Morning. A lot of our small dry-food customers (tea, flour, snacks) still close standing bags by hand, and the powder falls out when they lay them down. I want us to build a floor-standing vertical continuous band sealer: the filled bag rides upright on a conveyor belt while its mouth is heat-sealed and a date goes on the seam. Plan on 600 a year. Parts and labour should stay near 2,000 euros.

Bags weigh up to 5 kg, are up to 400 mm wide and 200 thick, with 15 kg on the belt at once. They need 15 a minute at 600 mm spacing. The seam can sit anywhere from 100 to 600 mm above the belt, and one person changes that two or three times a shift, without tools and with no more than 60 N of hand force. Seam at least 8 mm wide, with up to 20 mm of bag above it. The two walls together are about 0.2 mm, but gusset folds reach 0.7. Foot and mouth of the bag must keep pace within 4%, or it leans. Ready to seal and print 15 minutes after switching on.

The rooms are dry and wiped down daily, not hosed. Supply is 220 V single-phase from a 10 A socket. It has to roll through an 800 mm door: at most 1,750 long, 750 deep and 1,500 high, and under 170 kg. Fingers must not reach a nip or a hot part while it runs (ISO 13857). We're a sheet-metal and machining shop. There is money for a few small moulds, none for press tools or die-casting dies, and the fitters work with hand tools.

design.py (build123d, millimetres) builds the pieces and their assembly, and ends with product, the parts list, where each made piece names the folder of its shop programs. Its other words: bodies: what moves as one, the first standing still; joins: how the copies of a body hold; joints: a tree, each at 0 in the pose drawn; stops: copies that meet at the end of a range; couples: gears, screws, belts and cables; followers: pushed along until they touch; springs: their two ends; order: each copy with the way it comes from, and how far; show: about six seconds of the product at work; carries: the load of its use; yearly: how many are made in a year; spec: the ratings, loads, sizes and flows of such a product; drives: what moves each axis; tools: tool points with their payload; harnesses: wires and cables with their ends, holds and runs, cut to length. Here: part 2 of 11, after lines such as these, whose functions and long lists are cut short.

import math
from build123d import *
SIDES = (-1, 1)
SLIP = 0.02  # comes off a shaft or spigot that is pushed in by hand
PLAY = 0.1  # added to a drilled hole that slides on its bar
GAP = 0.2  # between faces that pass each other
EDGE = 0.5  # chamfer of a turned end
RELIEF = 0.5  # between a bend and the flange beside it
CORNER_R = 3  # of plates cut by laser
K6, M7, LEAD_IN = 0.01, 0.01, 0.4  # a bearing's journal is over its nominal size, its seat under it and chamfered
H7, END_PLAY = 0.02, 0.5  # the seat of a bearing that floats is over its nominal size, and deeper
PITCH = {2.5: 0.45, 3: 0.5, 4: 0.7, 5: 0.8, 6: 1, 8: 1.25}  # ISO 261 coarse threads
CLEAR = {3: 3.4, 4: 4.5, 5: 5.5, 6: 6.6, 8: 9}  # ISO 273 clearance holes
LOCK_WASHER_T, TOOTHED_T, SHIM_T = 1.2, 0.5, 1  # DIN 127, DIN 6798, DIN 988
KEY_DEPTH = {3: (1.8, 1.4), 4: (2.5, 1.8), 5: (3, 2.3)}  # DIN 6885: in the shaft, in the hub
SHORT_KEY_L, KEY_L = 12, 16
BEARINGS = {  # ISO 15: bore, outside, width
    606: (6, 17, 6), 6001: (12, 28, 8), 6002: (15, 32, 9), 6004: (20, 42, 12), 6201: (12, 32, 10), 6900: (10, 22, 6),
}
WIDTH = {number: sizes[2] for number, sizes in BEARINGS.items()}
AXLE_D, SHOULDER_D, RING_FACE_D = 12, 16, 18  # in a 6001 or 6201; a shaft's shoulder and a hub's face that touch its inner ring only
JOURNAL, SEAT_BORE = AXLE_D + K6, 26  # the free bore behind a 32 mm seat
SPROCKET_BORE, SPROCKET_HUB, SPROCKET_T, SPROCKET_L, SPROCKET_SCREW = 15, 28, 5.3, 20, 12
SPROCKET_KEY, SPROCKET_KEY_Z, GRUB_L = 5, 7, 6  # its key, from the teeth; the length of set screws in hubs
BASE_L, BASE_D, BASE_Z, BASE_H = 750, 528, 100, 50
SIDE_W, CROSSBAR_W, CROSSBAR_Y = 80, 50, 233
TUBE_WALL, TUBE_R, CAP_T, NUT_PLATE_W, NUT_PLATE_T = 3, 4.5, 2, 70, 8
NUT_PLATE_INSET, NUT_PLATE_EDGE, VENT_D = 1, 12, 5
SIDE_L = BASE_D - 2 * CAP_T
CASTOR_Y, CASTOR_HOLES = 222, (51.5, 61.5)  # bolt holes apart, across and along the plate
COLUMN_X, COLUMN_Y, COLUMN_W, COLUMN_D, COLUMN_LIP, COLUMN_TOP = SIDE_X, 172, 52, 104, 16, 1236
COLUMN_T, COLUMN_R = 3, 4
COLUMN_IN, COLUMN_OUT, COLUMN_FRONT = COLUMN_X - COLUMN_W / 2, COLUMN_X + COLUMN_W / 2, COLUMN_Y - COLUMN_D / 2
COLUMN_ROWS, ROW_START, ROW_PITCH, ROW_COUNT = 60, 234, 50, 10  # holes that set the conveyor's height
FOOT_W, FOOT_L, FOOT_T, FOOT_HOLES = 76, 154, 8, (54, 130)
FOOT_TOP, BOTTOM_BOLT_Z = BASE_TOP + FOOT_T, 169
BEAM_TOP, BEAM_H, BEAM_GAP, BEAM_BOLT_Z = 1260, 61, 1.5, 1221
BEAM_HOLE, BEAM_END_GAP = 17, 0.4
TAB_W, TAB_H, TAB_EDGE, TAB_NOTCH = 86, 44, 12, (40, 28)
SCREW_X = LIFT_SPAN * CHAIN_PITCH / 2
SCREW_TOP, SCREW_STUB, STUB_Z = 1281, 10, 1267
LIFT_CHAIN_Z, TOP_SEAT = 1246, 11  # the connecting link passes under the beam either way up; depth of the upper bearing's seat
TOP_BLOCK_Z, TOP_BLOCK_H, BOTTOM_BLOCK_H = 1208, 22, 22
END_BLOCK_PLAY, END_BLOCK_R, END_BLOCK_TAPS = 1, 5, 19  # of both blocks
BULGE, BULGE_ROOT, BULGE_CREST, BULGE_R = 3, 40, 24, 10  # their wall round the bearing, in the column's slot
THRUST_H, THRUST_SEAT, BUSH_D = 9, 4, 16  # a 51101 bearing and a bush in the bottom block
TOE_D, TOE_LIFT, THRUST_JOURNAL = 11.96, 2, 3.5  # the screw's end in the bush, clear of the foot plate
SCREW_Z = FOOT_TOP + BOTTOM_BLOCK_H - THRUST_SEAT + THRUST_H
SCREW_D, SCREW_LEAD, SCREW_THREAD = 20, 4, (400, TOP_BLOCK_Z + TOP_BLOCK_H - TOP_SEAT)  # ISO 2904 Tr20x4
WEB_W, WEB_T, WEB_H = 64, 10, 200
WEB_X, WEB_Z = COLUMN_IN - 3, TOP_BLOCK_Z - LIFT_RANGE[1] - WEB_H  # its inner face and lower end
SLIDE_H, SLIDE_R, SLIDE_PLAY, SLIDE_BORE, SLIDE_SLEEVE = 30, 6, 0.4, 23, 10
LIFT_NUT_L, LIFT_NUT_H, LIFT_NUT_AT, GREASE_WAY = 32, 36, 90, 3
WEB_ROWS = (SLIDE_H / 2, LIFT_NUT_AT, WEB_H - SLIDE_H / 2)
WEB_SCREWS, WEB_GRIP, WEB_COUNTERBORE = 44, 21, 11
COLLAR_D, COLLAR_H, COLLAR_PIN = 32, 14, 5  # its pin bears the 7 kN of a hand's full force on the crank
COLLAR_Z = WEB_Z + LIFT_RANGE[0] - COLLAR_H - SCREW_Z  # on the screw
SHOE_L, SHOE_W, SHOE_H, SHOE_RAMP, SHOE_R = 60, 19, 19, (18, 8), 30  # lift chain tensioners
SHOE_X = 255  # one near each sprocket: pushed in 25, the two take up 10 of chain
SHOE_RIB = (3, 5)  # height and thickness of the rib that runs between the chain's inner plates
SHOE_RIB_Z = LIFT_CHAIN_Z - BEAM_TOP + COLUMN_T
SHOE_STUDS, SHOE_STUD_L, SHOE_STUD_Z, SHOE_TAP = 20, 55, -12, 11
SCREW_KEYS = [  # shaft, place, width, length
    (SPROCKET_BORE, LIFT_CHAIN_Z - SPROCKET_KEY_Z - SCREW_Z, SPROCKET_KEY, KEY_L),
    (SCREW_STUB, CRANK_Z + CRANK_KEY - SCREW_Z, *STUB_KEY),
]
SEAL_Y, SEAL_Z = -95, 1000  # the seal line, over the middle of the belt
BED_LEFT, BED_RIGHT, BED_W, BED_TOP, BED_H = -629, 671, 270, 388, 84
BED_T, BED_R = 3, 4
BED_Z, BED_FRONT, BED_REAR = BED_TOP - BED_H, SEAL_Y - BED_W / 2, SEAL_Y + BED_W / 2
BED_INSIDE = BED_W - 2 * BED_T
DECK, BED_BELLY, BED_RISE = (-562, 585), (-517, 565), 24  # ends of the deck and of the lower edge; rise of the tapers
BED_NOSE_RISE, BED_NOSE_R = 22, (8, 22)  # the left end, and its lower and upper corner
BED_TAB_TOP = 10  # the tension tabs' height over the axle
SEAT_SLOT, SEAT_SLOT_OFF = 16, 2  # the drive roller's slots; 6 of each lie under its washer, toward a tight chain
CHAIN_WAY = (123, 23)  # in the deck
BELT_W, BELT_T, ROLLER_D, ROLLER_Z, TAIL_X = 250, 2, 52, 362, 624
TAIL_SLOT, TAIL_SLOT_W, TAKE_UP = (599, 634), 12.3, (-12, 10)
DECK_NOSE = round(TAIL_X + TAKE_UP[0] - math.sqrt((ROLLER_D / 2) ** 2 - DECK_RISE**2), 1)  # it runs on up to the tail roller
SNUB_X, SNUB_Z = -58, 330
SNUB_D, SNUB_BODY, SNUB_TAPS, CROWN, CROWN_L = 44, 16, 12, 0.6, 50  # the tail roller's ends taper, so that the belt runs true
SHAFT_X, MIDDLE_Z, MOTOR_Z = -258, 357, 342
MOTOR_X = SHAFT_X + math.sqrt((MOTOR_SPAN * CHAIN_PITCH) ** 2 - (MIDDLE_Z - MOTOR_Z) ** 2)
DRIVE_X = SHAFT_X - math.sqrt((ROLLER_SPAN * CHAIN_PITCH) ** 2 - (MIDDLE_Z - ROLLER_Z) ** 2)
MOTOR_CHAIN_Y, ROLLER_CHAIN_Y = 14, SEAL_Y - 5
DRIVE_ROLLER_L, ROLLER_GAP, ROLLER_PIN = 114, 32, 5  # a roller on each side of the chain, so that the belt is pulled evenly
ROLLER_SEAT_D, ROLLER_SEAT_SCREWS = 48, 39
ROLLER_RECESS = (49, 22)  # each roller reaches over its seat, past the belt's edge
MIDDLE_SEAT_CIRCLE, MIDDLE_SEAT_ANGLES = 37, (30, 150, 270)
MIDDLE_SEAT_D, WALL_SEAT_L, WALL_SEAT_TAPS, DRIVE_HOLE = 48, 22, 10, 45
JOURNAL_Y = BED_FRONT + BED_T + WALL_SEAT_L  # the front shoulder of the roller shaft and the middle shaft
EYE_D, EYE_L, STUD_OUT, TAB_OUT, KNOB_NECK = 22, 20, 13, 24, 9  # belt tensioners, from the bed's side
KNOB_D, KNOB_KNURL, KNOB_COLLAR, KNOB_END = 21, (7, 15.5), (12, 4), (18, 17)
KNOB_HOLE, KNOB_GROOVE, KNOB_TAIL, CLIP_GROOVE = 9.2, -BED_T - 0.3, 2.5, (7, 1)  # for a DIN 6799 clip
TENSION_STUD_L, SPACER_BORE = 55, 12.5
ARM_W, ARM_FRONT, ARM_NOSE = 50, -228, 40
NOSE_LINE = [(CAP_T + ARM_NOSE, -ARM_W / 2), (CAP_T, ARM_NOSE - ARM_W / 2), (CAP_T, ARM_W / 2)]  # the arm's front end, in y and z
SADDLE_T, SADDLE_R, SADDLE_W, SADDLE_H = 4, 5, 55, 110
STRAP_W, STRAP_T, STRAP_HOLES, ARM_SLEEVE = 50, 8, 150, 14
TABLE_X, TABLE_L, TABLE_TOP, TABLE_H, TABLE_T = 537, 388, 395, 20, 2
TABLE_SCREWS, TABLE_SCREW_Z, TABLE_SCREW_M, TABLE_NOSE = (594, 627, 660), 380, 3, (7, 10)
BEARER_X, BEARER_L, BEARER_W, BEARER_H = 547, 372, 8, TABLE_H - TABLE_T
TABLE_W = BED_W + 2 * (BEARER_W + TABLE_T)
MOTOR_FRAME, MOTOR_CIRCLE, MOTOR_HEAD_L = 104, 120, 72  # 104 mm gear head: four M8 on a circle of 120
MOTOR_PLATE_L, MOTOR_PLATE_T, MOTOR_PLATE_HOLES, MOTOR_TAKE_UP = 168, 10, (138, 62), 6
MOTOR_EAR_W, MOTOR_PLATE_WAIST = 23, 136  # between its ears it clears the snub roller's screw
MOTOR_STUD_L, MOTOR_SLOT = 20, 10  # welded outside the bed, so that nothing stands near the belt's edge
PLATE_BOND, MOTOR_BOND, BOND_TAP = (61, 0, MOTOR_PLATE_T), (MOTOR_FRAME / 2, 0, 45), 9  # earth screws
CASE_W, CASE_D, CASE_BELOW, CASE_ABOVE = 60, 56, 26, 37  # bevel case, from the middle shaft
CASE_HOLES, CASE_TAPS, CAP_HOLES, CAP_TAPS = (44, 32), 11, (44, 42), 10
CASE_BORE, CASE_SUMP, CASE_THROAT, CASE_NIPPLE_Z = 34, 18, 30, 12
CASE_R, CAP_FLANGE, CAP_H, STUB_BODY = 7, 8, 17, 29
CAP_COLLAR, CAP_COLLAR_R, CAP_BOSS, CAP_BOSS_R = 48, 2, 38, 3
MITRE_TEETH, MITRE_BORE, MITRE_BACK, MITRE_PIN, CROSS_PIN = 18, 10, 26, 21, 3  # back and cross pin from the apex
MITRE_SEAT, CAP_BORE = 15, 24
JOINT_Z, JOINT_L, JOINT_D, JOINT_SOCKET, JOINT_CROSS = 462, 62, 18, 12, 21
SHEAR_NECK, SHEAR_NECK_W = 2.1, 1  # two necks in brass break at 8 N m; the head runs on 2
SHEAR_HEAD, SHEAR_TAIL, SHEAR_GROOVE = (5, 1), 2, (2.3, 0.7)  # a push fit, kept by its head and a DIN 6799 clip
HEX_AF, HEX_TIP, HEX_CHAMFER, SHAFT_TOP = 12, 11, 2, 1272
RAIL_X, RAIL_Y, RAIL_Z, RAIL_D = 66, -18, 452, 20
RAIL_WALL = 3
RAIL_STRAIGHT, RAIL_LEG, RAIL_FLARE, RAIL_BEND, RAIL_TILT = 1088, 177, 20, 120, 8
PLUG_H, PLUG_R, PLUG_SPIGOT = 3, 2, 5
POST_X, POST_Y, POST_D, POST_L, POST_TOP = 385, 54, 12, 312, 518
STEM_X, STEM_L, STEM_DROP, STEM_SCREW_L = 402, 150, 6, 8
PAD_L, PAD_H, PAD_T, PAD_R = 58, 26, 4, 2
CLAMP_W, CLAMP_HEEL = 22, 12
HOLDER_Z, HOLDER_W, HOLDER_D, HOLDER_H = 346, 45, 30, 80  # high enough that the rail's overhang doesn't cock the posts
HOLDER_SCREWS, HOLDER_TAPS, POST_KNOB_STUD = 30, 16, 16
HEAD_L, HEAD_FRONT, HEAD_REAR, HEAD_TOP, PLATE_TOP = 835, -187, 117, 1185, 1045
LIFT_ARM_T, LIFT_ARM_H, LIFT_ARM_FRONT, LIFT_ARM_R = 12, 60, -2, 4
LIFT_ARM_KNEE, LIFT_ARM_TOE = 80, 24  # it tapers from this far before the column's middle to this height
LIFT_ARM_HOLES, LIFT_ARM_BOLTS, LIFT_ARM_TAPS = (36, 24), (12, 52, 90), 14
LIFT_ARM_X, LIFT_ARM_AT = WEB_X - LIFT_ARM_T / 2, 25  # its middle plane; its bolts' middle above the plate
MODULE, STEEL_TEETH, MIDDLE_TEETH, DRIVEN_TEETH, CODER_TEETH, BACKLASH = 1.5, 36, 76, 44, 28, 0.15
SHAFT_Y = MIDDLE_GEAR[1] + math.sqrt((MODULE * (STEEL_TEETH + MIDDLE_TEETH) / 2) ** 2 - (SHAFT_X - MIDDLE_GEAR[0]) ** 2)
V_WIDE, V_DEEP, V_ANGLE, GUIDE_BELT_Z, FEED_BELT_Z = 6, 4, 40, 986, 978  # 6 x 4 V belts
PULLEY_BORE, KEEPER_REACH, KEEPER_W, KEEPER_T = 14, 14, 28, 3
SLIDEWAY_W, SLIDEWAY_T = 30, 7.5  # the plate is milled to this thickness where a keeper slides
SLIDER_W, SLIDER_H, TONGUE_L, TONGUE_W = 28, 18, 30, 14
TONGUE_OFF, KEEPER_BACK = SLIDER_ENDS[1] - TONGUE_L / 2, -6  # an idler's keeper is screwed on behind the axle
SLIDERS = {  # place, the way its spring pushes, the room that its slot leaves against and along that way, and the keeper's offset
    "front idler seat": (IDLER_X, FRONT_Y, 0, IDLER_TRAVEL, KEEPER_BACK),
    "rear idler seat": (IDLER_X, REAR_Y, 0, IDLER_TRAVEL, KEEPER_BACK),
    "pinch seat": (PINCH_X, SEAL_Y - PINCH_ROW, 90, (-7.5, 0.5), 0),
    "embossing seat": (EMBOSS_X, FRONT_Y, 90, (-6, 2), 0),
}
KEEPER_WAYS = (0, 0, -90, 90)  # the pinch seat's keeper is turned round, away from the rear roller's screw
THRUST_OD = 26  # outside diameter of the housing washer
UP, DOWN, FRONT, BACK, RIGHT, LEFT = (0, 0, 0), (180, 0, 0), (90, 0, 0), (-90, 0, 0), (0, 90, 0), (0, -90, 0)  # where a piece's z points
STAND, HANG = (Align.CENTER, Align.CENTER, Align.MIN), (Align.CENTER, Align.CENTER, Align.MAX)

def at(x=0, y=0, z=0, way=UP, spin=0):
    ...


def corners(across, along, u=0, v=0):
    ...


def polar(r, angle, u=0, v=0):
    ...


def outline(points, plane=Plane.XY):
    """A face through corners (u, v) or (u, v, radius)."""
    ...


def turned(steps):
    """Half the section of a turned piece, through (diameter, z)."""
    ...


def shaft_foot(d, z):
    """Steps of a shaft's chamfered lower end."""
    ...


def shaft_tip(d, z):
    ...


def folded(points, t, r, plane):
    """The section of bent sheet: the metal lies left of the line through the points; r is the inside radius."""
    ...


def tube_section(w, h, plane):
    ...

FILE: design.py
def gear_outline(teeth, plane, inset=0):
    """Involute teeth of 20 degrees, their profile shifted inward by inset; one points along +x."""
    r = MODULE * teeth / 2
    base, root, tip = r * math.cos(math.radians(20)), r - 1.25 * MODULE - inset, r + MODULE - inset
    tooth = (math.pi * MODULE - BACKLASH) / 2 - 2 * inset * math.tan(math.radians(20))

    def half(radius):
        angles = math.radians(20), math.acos(min(base / radius, 1))
        return math.degrees(tooth / 2 / r + math.tan(angles[0]) - angles[0] - math.tan(angles[1]) + angles[1])

    with BuildSketch(plane) as face:
        with BuildLine():
            for a in [360 * k / teeth for k in range(teeth)]:
                for s in SIDES:
                    ThreePointArc(*[polar(radius, a + s * half(radius)) for radius in (root, r, tip)])
                ThreePointArc(*[polar(tip, a + s * half(tip)) for s in (-1, 0, 1)])
                Line(polar(root, a + half(root)), polar(root, a + 360 / teeth - half(root)))
        make_face()
    return face.sketch


def wrap(wheels, grow=0):
    """The line of a belt round wheels (u, v, radius), taken anticlockwise."""
    wheels = [(u, v, r + grow) for u, v, r in wheels]
    pairs = list(zip(wheels, wheels[1:] + wheels[:1]))
    normals = [math.degrees(math.atan2(b[1] - a[1], b[0] - a[0]) - math.acos((a[2] - b[2]) / math.dist(a[:2], b[:2]))) for a, b in pairs]
    edges = []
    for (a, b), on, off in zip(pairs, normals, normals[1:] + normals[:1]):
        edges.append(Edge.make_line(polar(a[2], on, *a[:2]), polar(b[2], on, *b[:2])))
        edges.append(Edge.make_three_point_arc(*[polar(b[2], on + (off - on) % 360 * f, *b[:2]) for f in (0, 0.5, 1)]))
    return Wire(edges)


def v_groove(d, back, z):
    """Steps of the groove in a rim of diameter d, for a V belt whose back runs at radius back."""
    slope, floor = math.tan(math.radians(V_ANGLE / 2)), back - V_DEEP - 0.5
    mouth, root = V_WIDE / 2 - (back - d / 2) * slope, V_WIDE / 2 - (back - floor) * slope
    return [(d, z - mouth), (2 * floor, z - root), (2 * floor, z + root), (d, z + mouth)]


def drill(way, places, d, depth):
    """Holes into a face that looks that way."""
    with Locations(*[Location(p, way) for p in places]):
        Cylinder(d / 2, depth, align=HANG, mode=Mode.SUBTRACT)


def tap(way, places, m, depth):
    """Blind threads, with the core hole three pitches deeper."""
    drill(way, places, m, depth)
    drill(way, places, round(m - PITCH[m], 1), depth + 3 * PITCH[m])


def seat_bore(way, place, number, depth=None, floats=False):
    """A bearing's seat with a lead-in, in a face that looks that way: M7, or H7 with end play if the outer ring floats."""
    d = BEARINGS[number][1] + (H7 if floats else -M7)
    drill(way, [place], d, depth or WIDTH[number] + END_PLAY * floats)
    with Locations(Location(place, way)):
        Cone(d / 2, d / 2 + LEAD_IN, LEAD_IN, align=HANG, mode=Mode.SUBTRACT)


def keyseat(d, z, width, length):
    """A key's pocket, P9, in a shaft along z, toward +x."""
    with BuildSketch(Plane.YZ.offset(d / 2 - KEY_DEPTH[width][0])) as pocket:
        with Locations((0, z)):
            SlotOverall(length, width - 0.02, rotation=90)
    extrude(pocket.sketch, width, mode=Mode.SUBTRACT)


def keyway(d, width):
    """A key's groove through a hub along z, toward +x."""
    Box(d / 2 + KEY_DEPTH[width][1], width, 200, align=(Align.MIN, Align.CENTER, Align.CENTER), mode=Mode.SUBTRACT)


def ring(outer, bore, length):
    with BuildPart() as piece:
        Cylinder(outer / 2, length, align=STAND)
        drill(DOWN, [(0, 0, 0)], bore, length)
    return piece.part


def rod(d, length, edge=EDGE):
    with BuildPart() as piece:
        Cylinder(d / 2, length, align=STAND)
        chamfer(piece.edges().filter_by(GeomType.CIRCLE), edge)
    return piece.part


# ---------------------------------------------------------------- base, columns and lift


def make_base_side():
    with BuildPart() as side:
        extrude(tube_section(SIDE_W, BASE_H, Plane.XZ), SIDE_L / 2, both=True)
        drill(DOWN, [(x, y, -BASE_H / 2) for s in SIDES for x, y in corners(*CASTOR_HOLES, 0, s * CASTOR_Y)], CLEAR[8], TUBE_WALL)
        drill(UP, [(x, y, BASE_H / 2) for x, y in corners(*FOOT_HOLES, 0, COLUMN_Y)], CLEAR[8], TUBE_WALL)
    return side.part


def make_crossbar():
    with BuildPart() as bar:
        extrude(tube_section(CROSSBAR_W, BASE_H, Plane.YZ), BASE_L / 2 - SIDE_W, both=True)
        drill(DOWN, [(0, 0, -BASE_H / 2)], VENT_D, TUBE_WALL)  # vent for welding
    return bar.part


def make_base_cap():
    with BuildPart() as cap:
        with BuildSketch():
            RectangleRounded(SIDE_W, BASE_H, TUBE_R)
        extrude(amount=CAP_T)
    return cap.part


def nut_plate(holes, reach):
    """A tapped plate inside the tube, welded at the tube's mouth, reach from the middle of its holes."""
    with BuildPart() as plate:
        with Locations((0, reach - NUT_PLATE_INSET, 0)):
            Box(NUT_PLATE_W, reach - NUT_PLATE_INSET + holes[1] / 2 + NUT_PLATE_EDGE, NUT_PLATE_T,
                align=(Align.CENTER, Align.MAX, Align.MIN))
        drill(DOWN, [(x, y, 0) for x, y in corners(*holes)], 8, NUT_PLATE_T)
    return plate.part


def make_castor_nut_plate():
    return nut_plate(CASTOR_HOLES, SIDE_L / 2 - CASTOR_Y)


def make_foot_nut_plate():
    return nut_plate(FOOT_HOLES, SIDE_L / 2 - COLUMN_Y)


def make_foot_plate():
    with BuildPart() as foot:
        with BuildSketch():
            RectangleRounded(FOOT_W, FOOT_L, CORNER_R)
        extrude(amount=FOOT_T)
        drill(DOWN, [(x, y, 0) for x, y in corners(*FOOT_HOLES)], CLEAR[8], FOOT_T)
    return foot.part


def make_column():
    """A lipped channel, open toward -x."""
    w, d = COLUMN_W / 2, COLUMN_D / 2
    heights = [ROW_START + k * ROW_PITCH for k in range(ROW_COUNT)] + [BOTTOM_BOLT_Z, BEAM_BOLT_Z]
    with BuildPart() as column:
        extrude(folded([(-w, COLUMN_LIP - d), (-w, -d), (w, -d), (w, d), (-w, d), (-w, d - COLUMN_LIP)], COLUMN_T, COLUMN_R, Plane.XY),
                COLUMN_TOP - FOOT_TOP)
        drill(RIGHT, [(w, s * COLUMN_ROWS / 2, z - FOOT_TOP) for s in SIDES for z in heights], CLEAR[8], COLUMN_T)
    return column.part


def make_top_beam():
    """A channel, open below and notched over the columns; its top is z = 0."""
    d, bend, short = COLUMN_D / 2, COLUMN_R + COLUMN_T, BEAM_TOP - COLUMN_TOP - BEAM_GAP
    with BuildPart() as beam:
        extrude(folded([(d, -BEAM_H), (d, 0), (-d, 0), (-d, -BEAM_H)], COLUMN_T, COLUMN_R, Plane.YZ), COLUMN_OUT - bend - RELIEF, both=True)
        with Locations(*[(s * COLUMN_OUT, 0, -short) for s in SIDES]):
            Box(2 * (COLUMN_W + BEAM_GAP), COLUMN_D, BEAM_H, align=HANG, mode=Mode.SUBTRACT)
        extrude(folded([(COLUMN_OUT, -short), (COLUMN_OUT, 0), (-COLUMN_OUT, 0), (-COLUMN_OUT, -short)], COLUMN_T, COLUMN_R, Plane.XZ),
                d - bend - RELIEF, both=True)
        with Locations(*[(s * (COLUMN_OUT - COLUMN_T / 2), 0, -short) for s in SIDES]):  # the end flanges close the corners
            Box(COLUMN_T, COLUMN_D - 2 * (COLUMN_T + BEAM_END_GAP), short - bend - RELIEF, align=STAND)
        drill(UP, [(s * SCREW_X, 0, 0) for s in SIDES], BEAM_HOLE, COLUMN_T)
        drill(BACK, [(s * SHOE_X + k * SHOE_STUDS / 2, d, SHOE_STUD_Z - COLUMN_T) for s in SIDES for k in SIDES], CLEAR[5], COLUMN_T)
    return beam.part


def make_beam_tab():
    with BuildPart() as tab:
        with BuildSketch():
            with Locations((0, TAB_H / 2 - TAB_EDGE)):
                RectangleRounded(TAB_W, TAB_H, CORNER_R)
            with Locations((0, TAB_H - TAB_EDGE)):
                RectangleRounded(*TAB_NOTCH, CORNER_R, mode=Mode.SUBTRACT)  # clears the lift chain
        extrude(amount=COLUMN_T)
        drill(DOWN, [(s * COLUMN_ROWS / 2, 0, 0) for s in SIDES], CLEAR[8], COLUMN_T)
    return tab.part


def column_block(height, face, bolt_z):
    """A block inside the column, round the lift screw; two M8 bolts draw its outer face to x = face."""
    inner, outer = COLUMN_IN + COLUMN_T + END_BLOCK_PLAY - SCREW_X, face - SCREW_X
    d = COLUMN_D / 2 - COLUMN_T - END_BLOCK_PLAY
    half = [(outer, d, END_BLOCK_R), (inner, d, END_BLOCK_R), (inner, BULGE_ROOT / 2, BULGE_R), (inner - BULGE, BULGE_CREST / 2, BULGE_R)]
    with BuildPart() as block:
        extrude(outline(half + [(x, -y, r) for x, y, r in half[::-1]]), height)
        tap(RIGHT, [(outer, s * COLUMN_ROWS / 2, bolt_z) for s in SIDES], 8, END_BLOCK_TAPS)
    return block.part


def make_top_block():
    """Carries the lift screw's upper bearing, 6002, and clamps the beam's tab."""
    with BuildPart() as block:
        add(column_block(TOP_BLOCK_H, COLUMN_OUT - 2 * COLUMN_T, BEAM_BOLT_Z - TOP_BLOCK_Z))
        drill(DOWN, [(0, 0, 0)], SEAT_BORE, TOP_BLOCK_H)
        seat_bore(UP, (0, 0, TOP_BLOCK_H), 6002, TOP_SEAT)
    return block.part


def make_bottom_block():
    """Stands on the foot plate and takes the head's weight through the thrust bearing."""
    with BuildPart() as block:
        add(column_block(BOTTOM_BLOCK_H, COLUMN_OUT - COLUMN_T, BOTTOM_BOLT_Z - FOOT_TOP))
        drill(DOWN, [(0, 0, 0)], BUSH_D, BOTTOM_BLOCK_H)  # H7
        drill(UP, [(0, 0, BOTTOM_BLOCK_H)], THRUST_OD + PLAY, THRUST_SEAT)  # the washer floats, since the bush centres the screw
    return block.part


def shoe_blank():
    half, ramp, (rise, thick) = SHOE_L / 2, SHOE_RAMP, SHOE_RIB
    with BuildPart() as blank:
        for face, z, height in ((rise, -SHOE_H, SHOE_H), (0, SHOE_RIB_Z - thick / 2, thick)):
            extrude(outline([(-half, face + ramp[1]), (ramp[0] - half, face, SHOE_R), (half - ramp[0], face, SHOE_R),
                             (half, face + ramp[1]), (half, SHOE_W), (-half, SHOE_W)], Plane.XY.offset(z)), height)
    return blank.part


def make_chain_shoe():
    """Takes up the lift chain. Its rib bears on the rollers at y = 0 and carries the upper plates, so that pin ends and connecting link
    pass free; the beam's underside is z = 0."""
    with BuildPart() as shoe:
        add(shoe_blank())
        tap(BACK, [(s * SHOE_STUDS / 2, SHOE_W, SHOE_STUD_Z) for s in SIDES], 5, SHOE_TAP)
    return shoe.part


def make_lift_screw():
    """Stands on its thrust bearing at z = 0."""
    foot, neck, stub, top = [z - SCREW_Z for z in (FOOT_TOP + TOE_LIFT, SCREW_THREAD[1], STUB_Z, SCREW_TOP)]
    (bore, _, width), seat, end = BEARINGS[6002], SPROCKET_BORE - SLIP, SCREW_STUB - SLIP
    toe = [*shaft_foot(TOE_D, foot), (TOE_D, -THRUST_JOURNAL - EDGE), (JOURNAL, -THRUST_JOURNAL), (JOURNAL, 0)]
    body = [(SCREW_D, 0), (SCREW_D, neck)]  # Tr20x4, running out at the upper shoulder; drawn plain
    journal = [(bore + K6, neck), (bore + K6, neck + width), (seat, neck + width + EDGE), (seat, stub - EDGE), (bore - 2 * EDGE, stub)]
    with BuildPart() as screw:
        revolve(turned([*toe, *body, *journal, (end, stub), *shaft_tip(end, top)]), Axis.Z)
        for key in SCREW_KEYS:
            keyseat(*key)
        drill(RIGHT, [(SCREW_D / 2, 0, COLLAR_Z + COLLAR_H / 2)], COLLAR_PIN, SCREW_D)
    return screw.part


def make_stop_collar():
    with BuildPart() as collar:
        add(rod(COLLAR_D, COLLAR_H))
        drill(DOWN, [(0, 0, 0)], SCREW_D + PLAY, COLLAR_H)
        drill(RIGHT, [(COLLAR_D / 2, 0, COLLAR_H / 2)], COLLAR_PIN, COLLAR_D)
    return collar.part


def make_carriage_web():
    """Runs in the column's slot; its inner face is x = 0."""
    with BuildPart() as web:
        Box(WEB_T, WEB_W, WEB_H, align=(Align.MIN, Align.CENTER, Align.MIN))
        drill(LEFT, [(0, s * WEB_SCREWS / 2, z) for s in SIDES for z in WEB_ROWS], 6, WEB_T)
        drill(LEFT, [(0, y, z) for y, z in corners(*LIFT_ARM_HOLES, 0, PLATE_TOP + LIFT_ARM_AT - WEB_Z)], 8, WEB_T)
        drill(LEFT, [(0, 0, LIFT_NUT_AT)], 6, WEB_T)  # for the nut's grease nipple
    return web.part


def web_screw_holes(d):
    """Two counterbored M6 holes toward the carriage web, in a piece round the lift screw."""
    back = WEB_X + WEB_T - SCREW_X
    drill(LEFT, [(back, s * WEB_SCREWS / 2, 0) for s in SIDES], d, WEB_GRIP)
    drill(LEFT, [(back + WEB_GRIP, s * WEB_SCREWS / 2, 0) for s in SIDES], WEB_COUNTERBORE, COLUMN_W)


def make_slide_block():
    back, outer, d = WEB_X + WEB_T - SCREW_X, COLUMN_OUT - COLUMN_T - SLIDE_PLAY - SCREW_X, COLUMN_D / 2 - COLUMN_T - SLIDE_PLAY
    with BuildPart() as block:
        extrude(outline([(back, -d), (outer, -d, SLIDE_R), (outer, d, SLIDE_R), (back, d)]), SLIDE_H / 2, both=True)
        Hole(SLIDE_BORE / 2)
        web_screw_holes(SLIDE_SLEEVE)
    return block.part


def make_lift_nut():
    back = WEB_X + WEB_T - SCREW_X
    with BuildPart() as nut:
        with Locations((back, 0, 0)):
            Box(LIFT_NUT_L, WEB_W, LIFT_NUT_H, align=(Align.MIN, Align.CENTER, Align.CENTER))
        Hole(SCREW_D / 2)  # Tr20x4
        web_screw_holes(CLEAR[6])
        drill(LEFT, [(back, 0, 0)], GREASE_WAY, -back)
    return nut.part


def make_carriage_arm():
    """Reaches from the web into the head; y = 0 is the column's middle, z = 0 the plate's top."""
    front, rear = LIFT_ARM_FRONT - COLUMN_Y, WEB_W / 2
    side = [(front, 0), (rear, 0), (rear, LIFT_ARM_H, LIFT_ARM_R), (-LIFT_ARM_KNEE, LIFT_ARM_H), (front, LIFT_ARM_TOE, LIFT_ARM_R)]
    with BuildPart() as arm:
        extrude(outline(side, Plane.YZ), LIFT_ARM_T / 2, both=True)
        drill(RIGHT, [(LIFT_ARM_T / 2, y, z) for y, z in corners(*LIFT_ARM_HOLES, 0, LIFT_ARM_AT)], CLEAR[8], LIFT_ARM_T)
        tap(DOWN, [(0, y - COLUMN_Y, 0) for y in LIFT_ARM_BOLTS], 6, LIFT_ARM_TAPS)
    return arm.part


# ---------------------------------------------------------------- conveyor


def make_saddle():
    """An angle round the column's outer front corner, which is x = y = 0."""
    with BuildPart() as saddle:
        extrude(folded([(-SADDLE_W, -SADDLE_T), (SADDLE_T, -SADDLE_T), (SADDLE_T, COLUMN_D)], SADDLE_T, SADDLE_R, Plane.XY),
                SADDLE_H / 2, both=True)
        drill(RIGHT, [(SADDLE_T, y, z) for y, z in corners(COLUMN_ROWS, ROW_PITCH, COLUMN_D / 2)], CLEAR[8], SADDLE_T)
    return saddle.part


def make_conveyor_arm():
    length = COLUMN_FRONT - SADDLE_T - ARM_FRONT
    with BuildPart() as arm:
        extrude(tube_section(ARM_W, ARM_W, Plane.XZ), -length)
        extrude(outline([NOSE_LINE[0], (*NOSE_LINE[1], CAP_T), NOSE_LINE[2], (length, ARM_W / 2), (length, -ARM_W / 2)], Plane.YZ), ARM_W,
                both=True, mode=Mode.INTERSECT)
        drill(UP, [(0, SEAL_Y + s * STRAP_HOLES / 2 - ARM_FRONT, ARM_W / 2) for s in SIDES], ARM_SLEEVE, ARM_W)
    return arm.part


def make_arm_nose():
    with BuildPart() as nose:
        extrude(folded(NOSE_LINE, CAP_T, CAP_T, Plane.YZ), ARM_W / 2, both=True)
    return nose.part


def make_conveyor_bed():
    """A channel, open below, with the deck cut back for the rollers; y = 0 is its middle, z = 0 its lower edge."""
    w, bend = BED_W / 2, BED_R + BED_T
    axle, middle, motor = ROLLER_Z - BED_Z, MIDDLE_Z - BED_Z, MOTOR_Z - BED_Z
    low, right, step = BED_H - bend, BED_RIGHT - bend, DECK[1] + BED_T
    wall = [(BED_LEFT, BED_NOSE_RISE, BED_NOSE_R[0]), (BED_BELLY[0], 0), (BED_BELLY[1], 0), (right, BED_RISE),
            (right, BED_H), (step, BED_H), (step, low), (BED_LEFT, low, BED_NOSE_R[1])]
    with BuildPart() as bed:
        extrude(folded([(w, low - 1), (w, BED_H), (-w, BED_H), (-w, low - 1)], BED_T, BED_R, Plane.YZ.offset(DECK[0])), DECK[1] - DECK[0])
        with Locations((DECK[1], 0, BED_H)):
            Box(DECK_NOSE - DECK[1], BELT_W, BED_T, align=(Align.MIN, Align.CENTER, Align.MAX))
        with BuildSketch(Plane.XY.offset(BED_H)):  # clears the roller chain
            with Locations((DECK[0], ROLLER_CHAIN_Y - SEAL_Y)):
                SlotOverall(2 * CHAIN_WAY[0], CHAIN_WAY[1])
        extrude(amount=-BED_T, mode=Mode.SUBTRACT)
        for y in (-w, w - BED_T):
            extrude(outline(wall, Plane.XZ.offset(y)), BED_T)
        with BuildPart(mode=Mode.PRIVATE) as tab:  # for a tension knob
            line = [(right - 1, w - BED_T), (BED_RIGHT, w - BED_T), (BED_RIGHT, w + TAB_OUT)]
            extrude(folded(line, BED_T, BED_R, Plane.XY.offset(BED_RISE)), axle + BED_TAB_TOP - BED_RISE)
            drill(RIGHT, [(BED_RIGHT, w + STUD_OUT, axle)], KNOB_HOLE, BED_T)
        add(tab.part)
        mirror(tab.part, Plane.XZ)
        with BuildSketch(Plane.XZ):  # through both walls
            with Locations((sum(TAIL_SLOT) / 2, axle)):
                SlotCenterToCenter(TAIL_SLOT[1] - TAIL_SLOT[0], TAIL_SLOT_W)
            with Locations(*[(DRIVE_X + s * ROLLER_SEAT_SCREWS / 2 + SEAT_SLOT_OFF, axle) for s in SIDES]):
                SlotCenterToCenter(SEAT_SLOT, CLEAR[6])
            with Locations((SNUB_X, SNUB_Z - BED_Z)):
                Circle(CLEAR[6] / 2)
        extrude(amount=w, both=True, mode=Mode.SUBTRACT)
        drill(FRONT, [(x, -w, z) for x, z in [polar(MIDDLE_SEAT_CIRCLE / 2, -a, SHAFT_X, middle) for a in MIDDLE_SEAT_ANGLES]],
              CLEAR[5], BED_T)
        drill(BACK, [(SHAFT_X, w, middle), (MOTOR_X, w, motor)], DRIVE_HOLE, BED_T)
        drill(BACK, [(x, w, z) for x, z in corners(*CASE_HOLES, SHAFT_X, middle)], CLEAR[5], BED_T)
        drill(BACK, [(s * POST_X + k * HOLDER_SCREWS / 2, w, HOLDER_Z - BED_Z) for s in SIDES for k in SIDES], CLEAR[6], BED_T)
    return bed.part


def make_bed_strap():
    with BuildPart() as strap:
        Box(STRAP_W, BED_INSIDE, STRAP_T, align=STAND)
        drill(DOWN, [(0, s * STRAP_HOLES / 2, 0) for s in SIDES], 8, STRAP_T)
    return strap.part


def make_worktable():
    """Its top is z = 0, the edge over the belt x = 0."""
    w, bend = TABLE_W / 2, 2 * TABLE_T
    with BuildPart() as table:
        extrude(folded([(w, -TABLE_H), (w, 0), (-w, 0), (-w, -TABLE_H)], TABLE_T, TABLE_T, Plane.YZ), TABLE_L - bend - RELIEF)
        extrude(folded([(TABLE_L, -TABLE_H), (TABLE_L, 0), (TABLE_L / 2, 0)], TABLE_T, TABLE_T, Plane.XZ), w - bend - RELIEF, both=True)
        extrude(outline([(0, TABLE_NOSE[1] - TABLE_H), (0, -TABLE_H), (TABLE_NOSE[0], -TABLE_H)], Plane.XZ), w, both=True,
                mode=Mode.SUBTRACT)
        drill(BACK, [(x - TABLE_X, w, TABLE_SCREW_Z - TABLE_TOP) for x in TABLE_SCREWS], CLEAR[TABLE_SCREW_M], 2 * w)
    return table.part


def make_table_bearer():
    """Round-edged flat bar that lies in the table's fold; its top is z = 0. It is welded from above, clear of the tension eye."""
    with BuildPart() as bar:
        with BuildSketch(Plane.YZ):
            RectangleRounded(BEARER_W, BEARER_H, TABLE_T, align=(Align.CENTER, Align.MAX))
        extrude(amount=BEARER_L)
        drill(BACK, [(x - BEARER_X, BEARER_W / 2, TABLE_SCREW_Z - TABLE_TOP + TABLE_T) for x in TABLE_SCREWS], TABLE_SCREW_M, BEARER_W)
    return bar.part


def wall_seat(d, screws, m):
    """A housing for a 6201 bearing that stands on the bed's wall at z = 0."""
    with BuildPart() as seat:
        add(rod(d, WALL_SEAT_L))
        seat_bore(UP, (0, 0, WALL_SEAT_L), 6201, floats=True)
        drill(UP, [(0, 0, WALL_SEAT_L)], SEAT_BORE, WALL_SEAT_L)
        tap(DOWN, [(x, y, 0) for x, y in screws], m, WALL_SEAT_TAPS)
    return seat.part


def make_roller_seat():
    return wall_seat(ROLLER_SEAT_D, [(s * ROLLER_SEAT_SCREWS / 2, 0) for s in SIDES], 6)


def make_middle_seat():
    return wall_seat(MIDDLE_SEAT_D, [polar(MIDDLE_SEAT_CIRCLE / 2, a) for a in MIDDLE_SEAT_ANGLES], 5)

def make_roller_shaft():
    length, d = BED_INSIDE - 2 * WALL_SEAT_L, SPROCKET_BORE - SLIP
    journal = [*shaft_foot(JOURNAL, -WIDTH[6201]), (JOURNAL, 0), (d, 0)]
    with BuildPart() as shaft:
        revolve(turned(journal + [(size, length - z) for size, z in journal[::-1]]), Axis.Z)
        keyseat(SPROCKET_BORE, ROLLER_CHAIN_Y + SPROCKET_KEY_Z - JOURNAL_Y, SPROCKET_KEY, KEY_L)
        drill(RIGHT, [(d, 0, (length + s * (ROLLER_GAP + DRIVE_ROLLER_L)) / 2) for s in SIDES], ROLLER_PIN, 2 * d)
    return shaft.part


def make_drive_roller():
    """Its rim is knurled to grip the belt."""
    with BuildPart() as roller:
        add(rod(ROLLER_D, DRIVE_ROLLER_L))
        drill(DOWN, [(0, 0, 0)], SPROCKET_BORE, DRIVE_ROLLER_L)
        drill(UP, [(0, 0, DRIVE_ROLLER_L)], *ROLLER_RECESS)
        drill(RIGHT, [(ROLLER_D / 2, 0, DRIVE_ROLLER_L / 2)], ROLLER_PIN, ROLLER_D)
    return roller.part


def free_roller(d, crown):
    """Runs on a 6201 bearing in each end."""
    half = [(SEAT_BORE, 0), (d - crown - 2, 0), (d - crown, 1)] + [(d, CROWN_L)] * (crown > 0)
    with BuildPart() as roller:
        revolve(turned(half + [(size, BELT_W - z) for size, z in half[::-1]]), Axis.Z)
        seat_bore(DOWN, (0, 0, 0), 6201)
        seat_bore(UP, (0, 0, BELT_W), 6201)
    return roller.part


def make_tail_roller():
    return free_roller(ROLLER_D, CROWN)


def make_snub_roller():
    return free_roller(SNUB_D, 0)


def make_tail_axle():
    """Slides through the tail roller's bearings."""
    return rod(AXLE_D - SLIP, BED_W + 2 * EYE_L)


def make_tail_spacer():
    """Keeps the tail roller midway between the bed's walls"""
    return ring(SNUB_BODY, SPACER_BORE, (BED_INSIDE - BELT_W) / 2 - GAP)


def make_snub_axle():
    end = (BED_INSIDE - BELT_W) / 2 + WIDTH[6201]
    with BuildPart() as axle:
        add(rod(AXLE_D, BED_INSIDE))
        with Locations((0, 0, end)):
            Cylinder(SNUB_BODY / 2, BED_INSIDE - 2 * end, align=STAND)
        tap(DOWN, [(0, 0, 0)], 6, SNUB_TAPS)
        tap(UP, [(0, 0, BED_INSIDE)], 6, SNUB_TAPS)
    return axle.part


def make_tension_eye():
    """Slid on the tail axle's end; the stud is screwed in until its tip bears on the axle, and locked."""
    with BuildPart() as eye:
        add(rod(EYE_D, EYE_L, 1))
        drill(DOWN, [(0, 0, 0)], AXLE_D, EYE_L)
        drill(RIGHT, [(EYE_D / 2, 0, STUD_OUT - GAP)], 5, EYE_D / 2)
    return eye.part


def make_tension_knob():
    """A knurled nut, M5; its neck passes the bed's tab at z = 0 and takes an E-clip."""
    root, low = CLIP_GROOVE[0], KNOB_GROOVE - CLIP_GROOVE[1]
    tail = [(0, KNOB_GROOVE - KNOB_TAIL), (KNOB_NECK, KNOB_GROOVE - KNOB_TAIL)]
    neck = [(KNOB_NECK, low), (root, low), (root, KNOB_GROOVE), (KNOB_NECK, KNOB_GROOVE), (KNOB_NECK, 0)]
    head = [(KNOB_COLLAR[0], 0), KNOB_COLLAR, *[(KNOB_D, z) for z in KNOB_KNURL], KNOB_END, (0, KNOB_END[1])]
    with BuildPart() as knob:
        revolve(turned(tail + neck + head), Axis.Z)
        Hole(5 / 2)
    return knob.part


def make_middle_shaft():
    shoulder, gear, d = BED_REAR - WIDTH[6201] - JOURNAL_Y, SHAFT_Y - MITRE_BACK - JOURNAL_Y, SPROCKET_BORE - SLIP
    seat = MITRE_BORE - SLIP
    nose = [(JOURNAL, shoulder), (JOURNAL, gear - EDGE), (AXLE_D - 2 * EDGE, gear), (seat, gear), *shaft_tip(seat, gear + MITRE_SEAT)]
    with BuildPart() as shaft:
        revolve(turned([*shaft_foot(JOURNAL, -WIDTH[6201]), (JOURNAL, 0), (d, 0), (d, shoulder), *nose]), Axis.Z)
        keyseat(SPROCKET_BORE, ROLLER_CHAIN_Y + SPROCKET_KEY_Z - JOURNAL_Y, SPROCKET_KEY, KEY_L)
        keyseat(SPROCKET_BORE, MOTOR_CHAIN_Y - SPROCKET_KEY_Z - JOURNAL_Y, SPROCKET_KEY, KEY_L)
        drill(RIGHT, [(d / 2, 0, SHAFT_Y - MITRE_PIN - JOURNAL_Y)], CROSS_PIN, d)
    return shaft.part


def make_motor_plate():
    """Slides on four studs to take up the motor's chain."""
    with BuildPart() as plate:
        with BuildSketch():
            RectangleRounded(MOTOR_FRAME, MOTOR_FRAME, 10)
            Rectangle(MOTOR_PLATE_WAIST, MOTOR_PLATE_HOLES[1])
            with GridLocations(0, MOTOR_PLATE_HOLES[1], 1, 2):
                RectangleRounded(MOTOR_PLATE_L, MOTOR_EAR_W, 6)
            with GridLocations(*MOTOR_PLATE_HOLES, 2, 2):
                SlotCenterToCenter(MOTOR_TAKE_UP, MOTOR_SLOT, mode=Mode.SUBTRACT)
        extrude(amount=MOTOR_PLATE_T)
        drill(DOWN, [(0, 0, 0)], DRIVE_HOLE, MOTOR_PLATE_T)
        drill(DOWN, [(*polar(MOTOR_CIRCLE / 2, 45 + 90 * k), 0) for k in range(4)], 8, MOTOR_PLATE_T)
        drill(UP, [PLATE_BOND], 4, MOTOR_PLATE_T)
    return plate.part


def make_bevel_case():
    """The gears' apex is the origin; the spigot, with a 6201 bearing, goes through the bed's rear wall."""
    face = BED_REAR - SHAFT_Y
    mouth = face - WIDTH[6201]
    plan = [(-CASE_W / 2, face), (CASE_W / 2, face), (CASE_W / 2, CASE_D / 2, CASE_R), (-CASE_W / 2, CASE_D / 2, CASE_R)]
    with BuildPart() as case:
        extrude(outline(plan, Plane.XY.offset(-CASE_BELOW)), CASE_BELOW + CASE_ABOVE)
        with Locations(at(0, face, 0, FRONT)):
            Cylinder(DRIVE_HOLE / 2 - PLAY, face - mouth, align=STAND)
        seat_bore(FRONT, (0, mouth, 0), 6201)
        drill(FRONT, [(0, mouth, 0)], CASE_THROAT, -mouth)
        drill(UP, [(0, 0, CASE_ABOVE)], CASE_BORE, CASE_ABOVE + CASE_SUMP)
        tap(FRONT, [(x, face, z) for x, z in corners(*CASE_HOLES)], 5, CASE_TAPS)
        tap(UP, [(x, y, CASE_ABOVE) for x, y in corners(*CAP_HOLES)], 4, CAP_TAPS)
        drill(BACK, [(0, CASE_D / 2, CASE_NIPPLE_Z)], 6, CASE_D / 2)  # for the grease nipple
    return case.part


def make_bevel_cap():
    """Carries the stub shaft on two 6001 bearings; it seats on the case at z = 0."""
    low = MITRE_BACK + SHIM_T - CASE_ABOVE
    boss = [(CAP_COLLAR, 0), (CAP_COLLAR, CAP_FLANGE, CAP_COLLAR_R), (CAP_BOSS, CAP_FLANGE), (CAP_BOSS, CAP_H, CAP_BOSS_R), (0, CAP_H)]
    with BuildPart() as cap:
        with BuildSketch():
            RectangleRounded(CASE_W, CASE_D, CASE_R)
        extrude(amount=CAP_FLANGE / 2)
        revolve(turned([(0, low), (CASE_BORE - SLIP, low), (CASE_BORE - SLIP, 0), *boss]), Axis.Z)
        drill(DOWN, [(0, 0, low)], CAP_BORE, CAP_H - low)
        seat_bore(DOWN, (0, 0, low), 6001)
        seat_bore(UP, (0, 0, CAP_H), 6001)
        drill(DOWN, [(x, y, 0) for x, y in corners(*CAP_HOLES)], CLEAR[4], CAP_FLANGE)
    return cap.part


def make_stub_shaft():
    """Rises from the mitre gear to the universal joint; the gears' apex is z = 0."""
    shoulder, top, d = CASE_ABOVE + CAP_H, JOINT_Z + JOINT_SOCKET - MIDDLE_Z, MITRE_BORE - SLIP
    journal = [(d, MITRE_BACK), (AXLE_D - 2 * LEAD_IN, MITRE_BACK), (JOURNAL, MITRE_BACK + LEAD_IN), (JOURNAL, shoulder)]
    body = [(SHOULDER_D, shoulder), (SHOULDER_D, shoulder + STUB_BODY), (d, shoulder + STUB_BODY)]
    with BuildPart() as shaft:
        revolve(turned(shaft_foot(d, MITRE_BACK - MITRE_SEAT) + journal + body + shaft_tip(d, top)), Axis.Z)
        drill(RIGHT, [(d, 0, MITRE_PIN), (d, 0, top - JOINT_SOCKET / 2)], CROSS_PIN, 2 * d)
    return shaft.part


def make_vertical_shaft():
    length = SHAFT_TOP - JOINT_Z - JOINT_L
    with BuildPart() as shaft:
        with BuildSketch():
            RegularPolygon(HEX_AF / 2, 6, major_radius=False, rotation=30)
        extrude(amount=length)
        revolve(turned([(HEX_TIP, length), (HEX_TIP + 2 * HEX_CHAMFER, length - HEX_CHAMFER), (HEX_TIP + 2 * HEX_CHAMFER, length)]), Axis.Z,
                mode=Mode.SUBTRACT)
        Cylinder((MITRE_BORE - SLIP) / 2, JOINT_SOCKET, align=HANG)
        drill(RIGHT, [(HEX_AF / 2, 0, -JOINT_SOCKET / 2)], CROSS_PIN, HEX_AF)
    return shaft.part


def make_shear_pin():
    """Drives the vertical shaft, and breaks where it leaves the shaft if a bag jams the head. It is pushed in by hand."""
    d, half, (head, head_h) = CROSS_PIN - 2 * SLIP, JOINT_D / 2, SHEAR_HEAD
    with BuildPart() as pin:
        revolve(turned([(0, -half - SHEAR_TAIL), (d - 2 * GAP, -half - SHEAR_TAIL), (d, GAP - half - SHEAR_TAIL), (d, half), (head, half),
                        (head, half + head_h), (0, half + head_h)]), Axis.Z)
        with Locations(*[(0, 0, (s * MITRE_BORE - SHEAR_NECK_W) / 2) for s in SIDES]):
            add(ring(head, SHEAR_NECK, SHEAR_NECK_W), mode=Mode.SUBTRACT)
        with Locations((0, 0, -half - PLAY - SHEAR_GROOVE[1])):
            add(ring(head, *SHEAR_GROOVE), mode=Mode.SUBTRACT)
    return pin.part


def make_bag_rail():
    """Both ends flare toward +y."""
    half = RAIL_STRAIGHT / 2
    with BuildPart() as rail:
        with BuildLine() as path:
            FilletPolyline(polar(RAIL_LEG, 180 - RAIL_FLARE, -half), (-half, 0), (half, 0), polar(RAIL_LEG, RAIL_FLARE, half),
                           radius=RAIL_BEND)
        with BuildSketch(Plane(path.wire() @ 0, z_dir=path.wire() % 0)):
            Circle(RAIL_D / 2)
            Circle(RAIL_D / 2 - RAIL_WALL, mode=Mode.SUBTRACT)
        sweep(path=path.wire())
    return rail.part


def make_rail_plug():
    spigot = RAIL_D - 2 * RAIL_WALL - GAP
    with BuildPart() as plug:
        revolve(turned([(0, -PLUG_SPIGOT), (spigot, -PLUG_SPIGOT), (spigot, 0), (RAIL_D, 0), (RAIL_D, PLUG_H, PLUG_R), (0, PLUG_H)]),
                Axis.Z)
    return plug.part


def make_rail_pad():
    with BuildPart() as pad:
        with BuildSketch():
            RectangleRounded(PAD_L, PAD_H, PAD_R)
        extrude(amount=PAD_T)
    return pad.part


def make_rail_stem():
    return rod(POST_D, STEM_L, 1)


def make_rail_post():
    return rod(POST_D, POST_L, 1.5)


def make_cross_clamp():
    """The post runs through it along z, the stem along y."""
    off = STEM_X - POST_X
    with BuildPart() as clamp:
        with Locations((-CLAMP_HEEL, 0, 0)):
            Box(off + CLAMP_W, CLAMP_W, CLAMP_W, align=(Align.MIN, Align.CENTER, Align.CENTER))
        Hole((POST_D + PLAY) / 2)
        drill(BACK, [(off, CLAMP_W / 2, 0)], POST_D + PLAY, CLAMP_W)
        drill(UP, [(off, 0, CLAMP_W)], 6, CLAMP_W)
        drill(LEFT, [(-CLAMP_W, 0, 0)], 6, CLAMP_W)
    return clamp.part


def make_post_holder():
    """The post runs through it along z."""
    face = BED_REAR - POST_Y
    with BuildPart() as holder:
        with Locations((0, face, 0)):
            Box(HOLDER_W, HOLDER_D, HOLDER_H, align=(Align.CENTER, Align.MIN, Align.CENTER))
        Hole((POST_D + PLAY) / 2)
        tap(FRONT, [(s * HOLDER_SCREWS / 2, face, 0) for s in SIDES], 6, HOLDER_TAPS)
        drill(BACK, [(0, face + HOLDER_D, 0)], 6, face + HOLDER_D)
    return holder.part


# ---------------------------------------------------------------- head: plate, housing and guards


def slider_slots():
    """Middle, length, width and angle of each tongue's slot, and of each keeper's slideway."""
    slots, slideways = [], []
    for (x, y, way, (back, ahead), off), keeper in zip(SLIDERS.values(), KEEPER_WAYS):
        middle, travel = polar((back + ahead) / 2, way, x, y), ahead - back
        slots.append((*polar(TONGUE_OFF, way, *middle), TONGUE_L + travel, TONGUE_W, way))
        slideways.append((*polar(KEEPER_REACH / 2 + off, keeper, *middle), SLIDEWAY_W + KEEPER_REACH + travel, SLIDEWAY_W, way))
    return slots, slideways
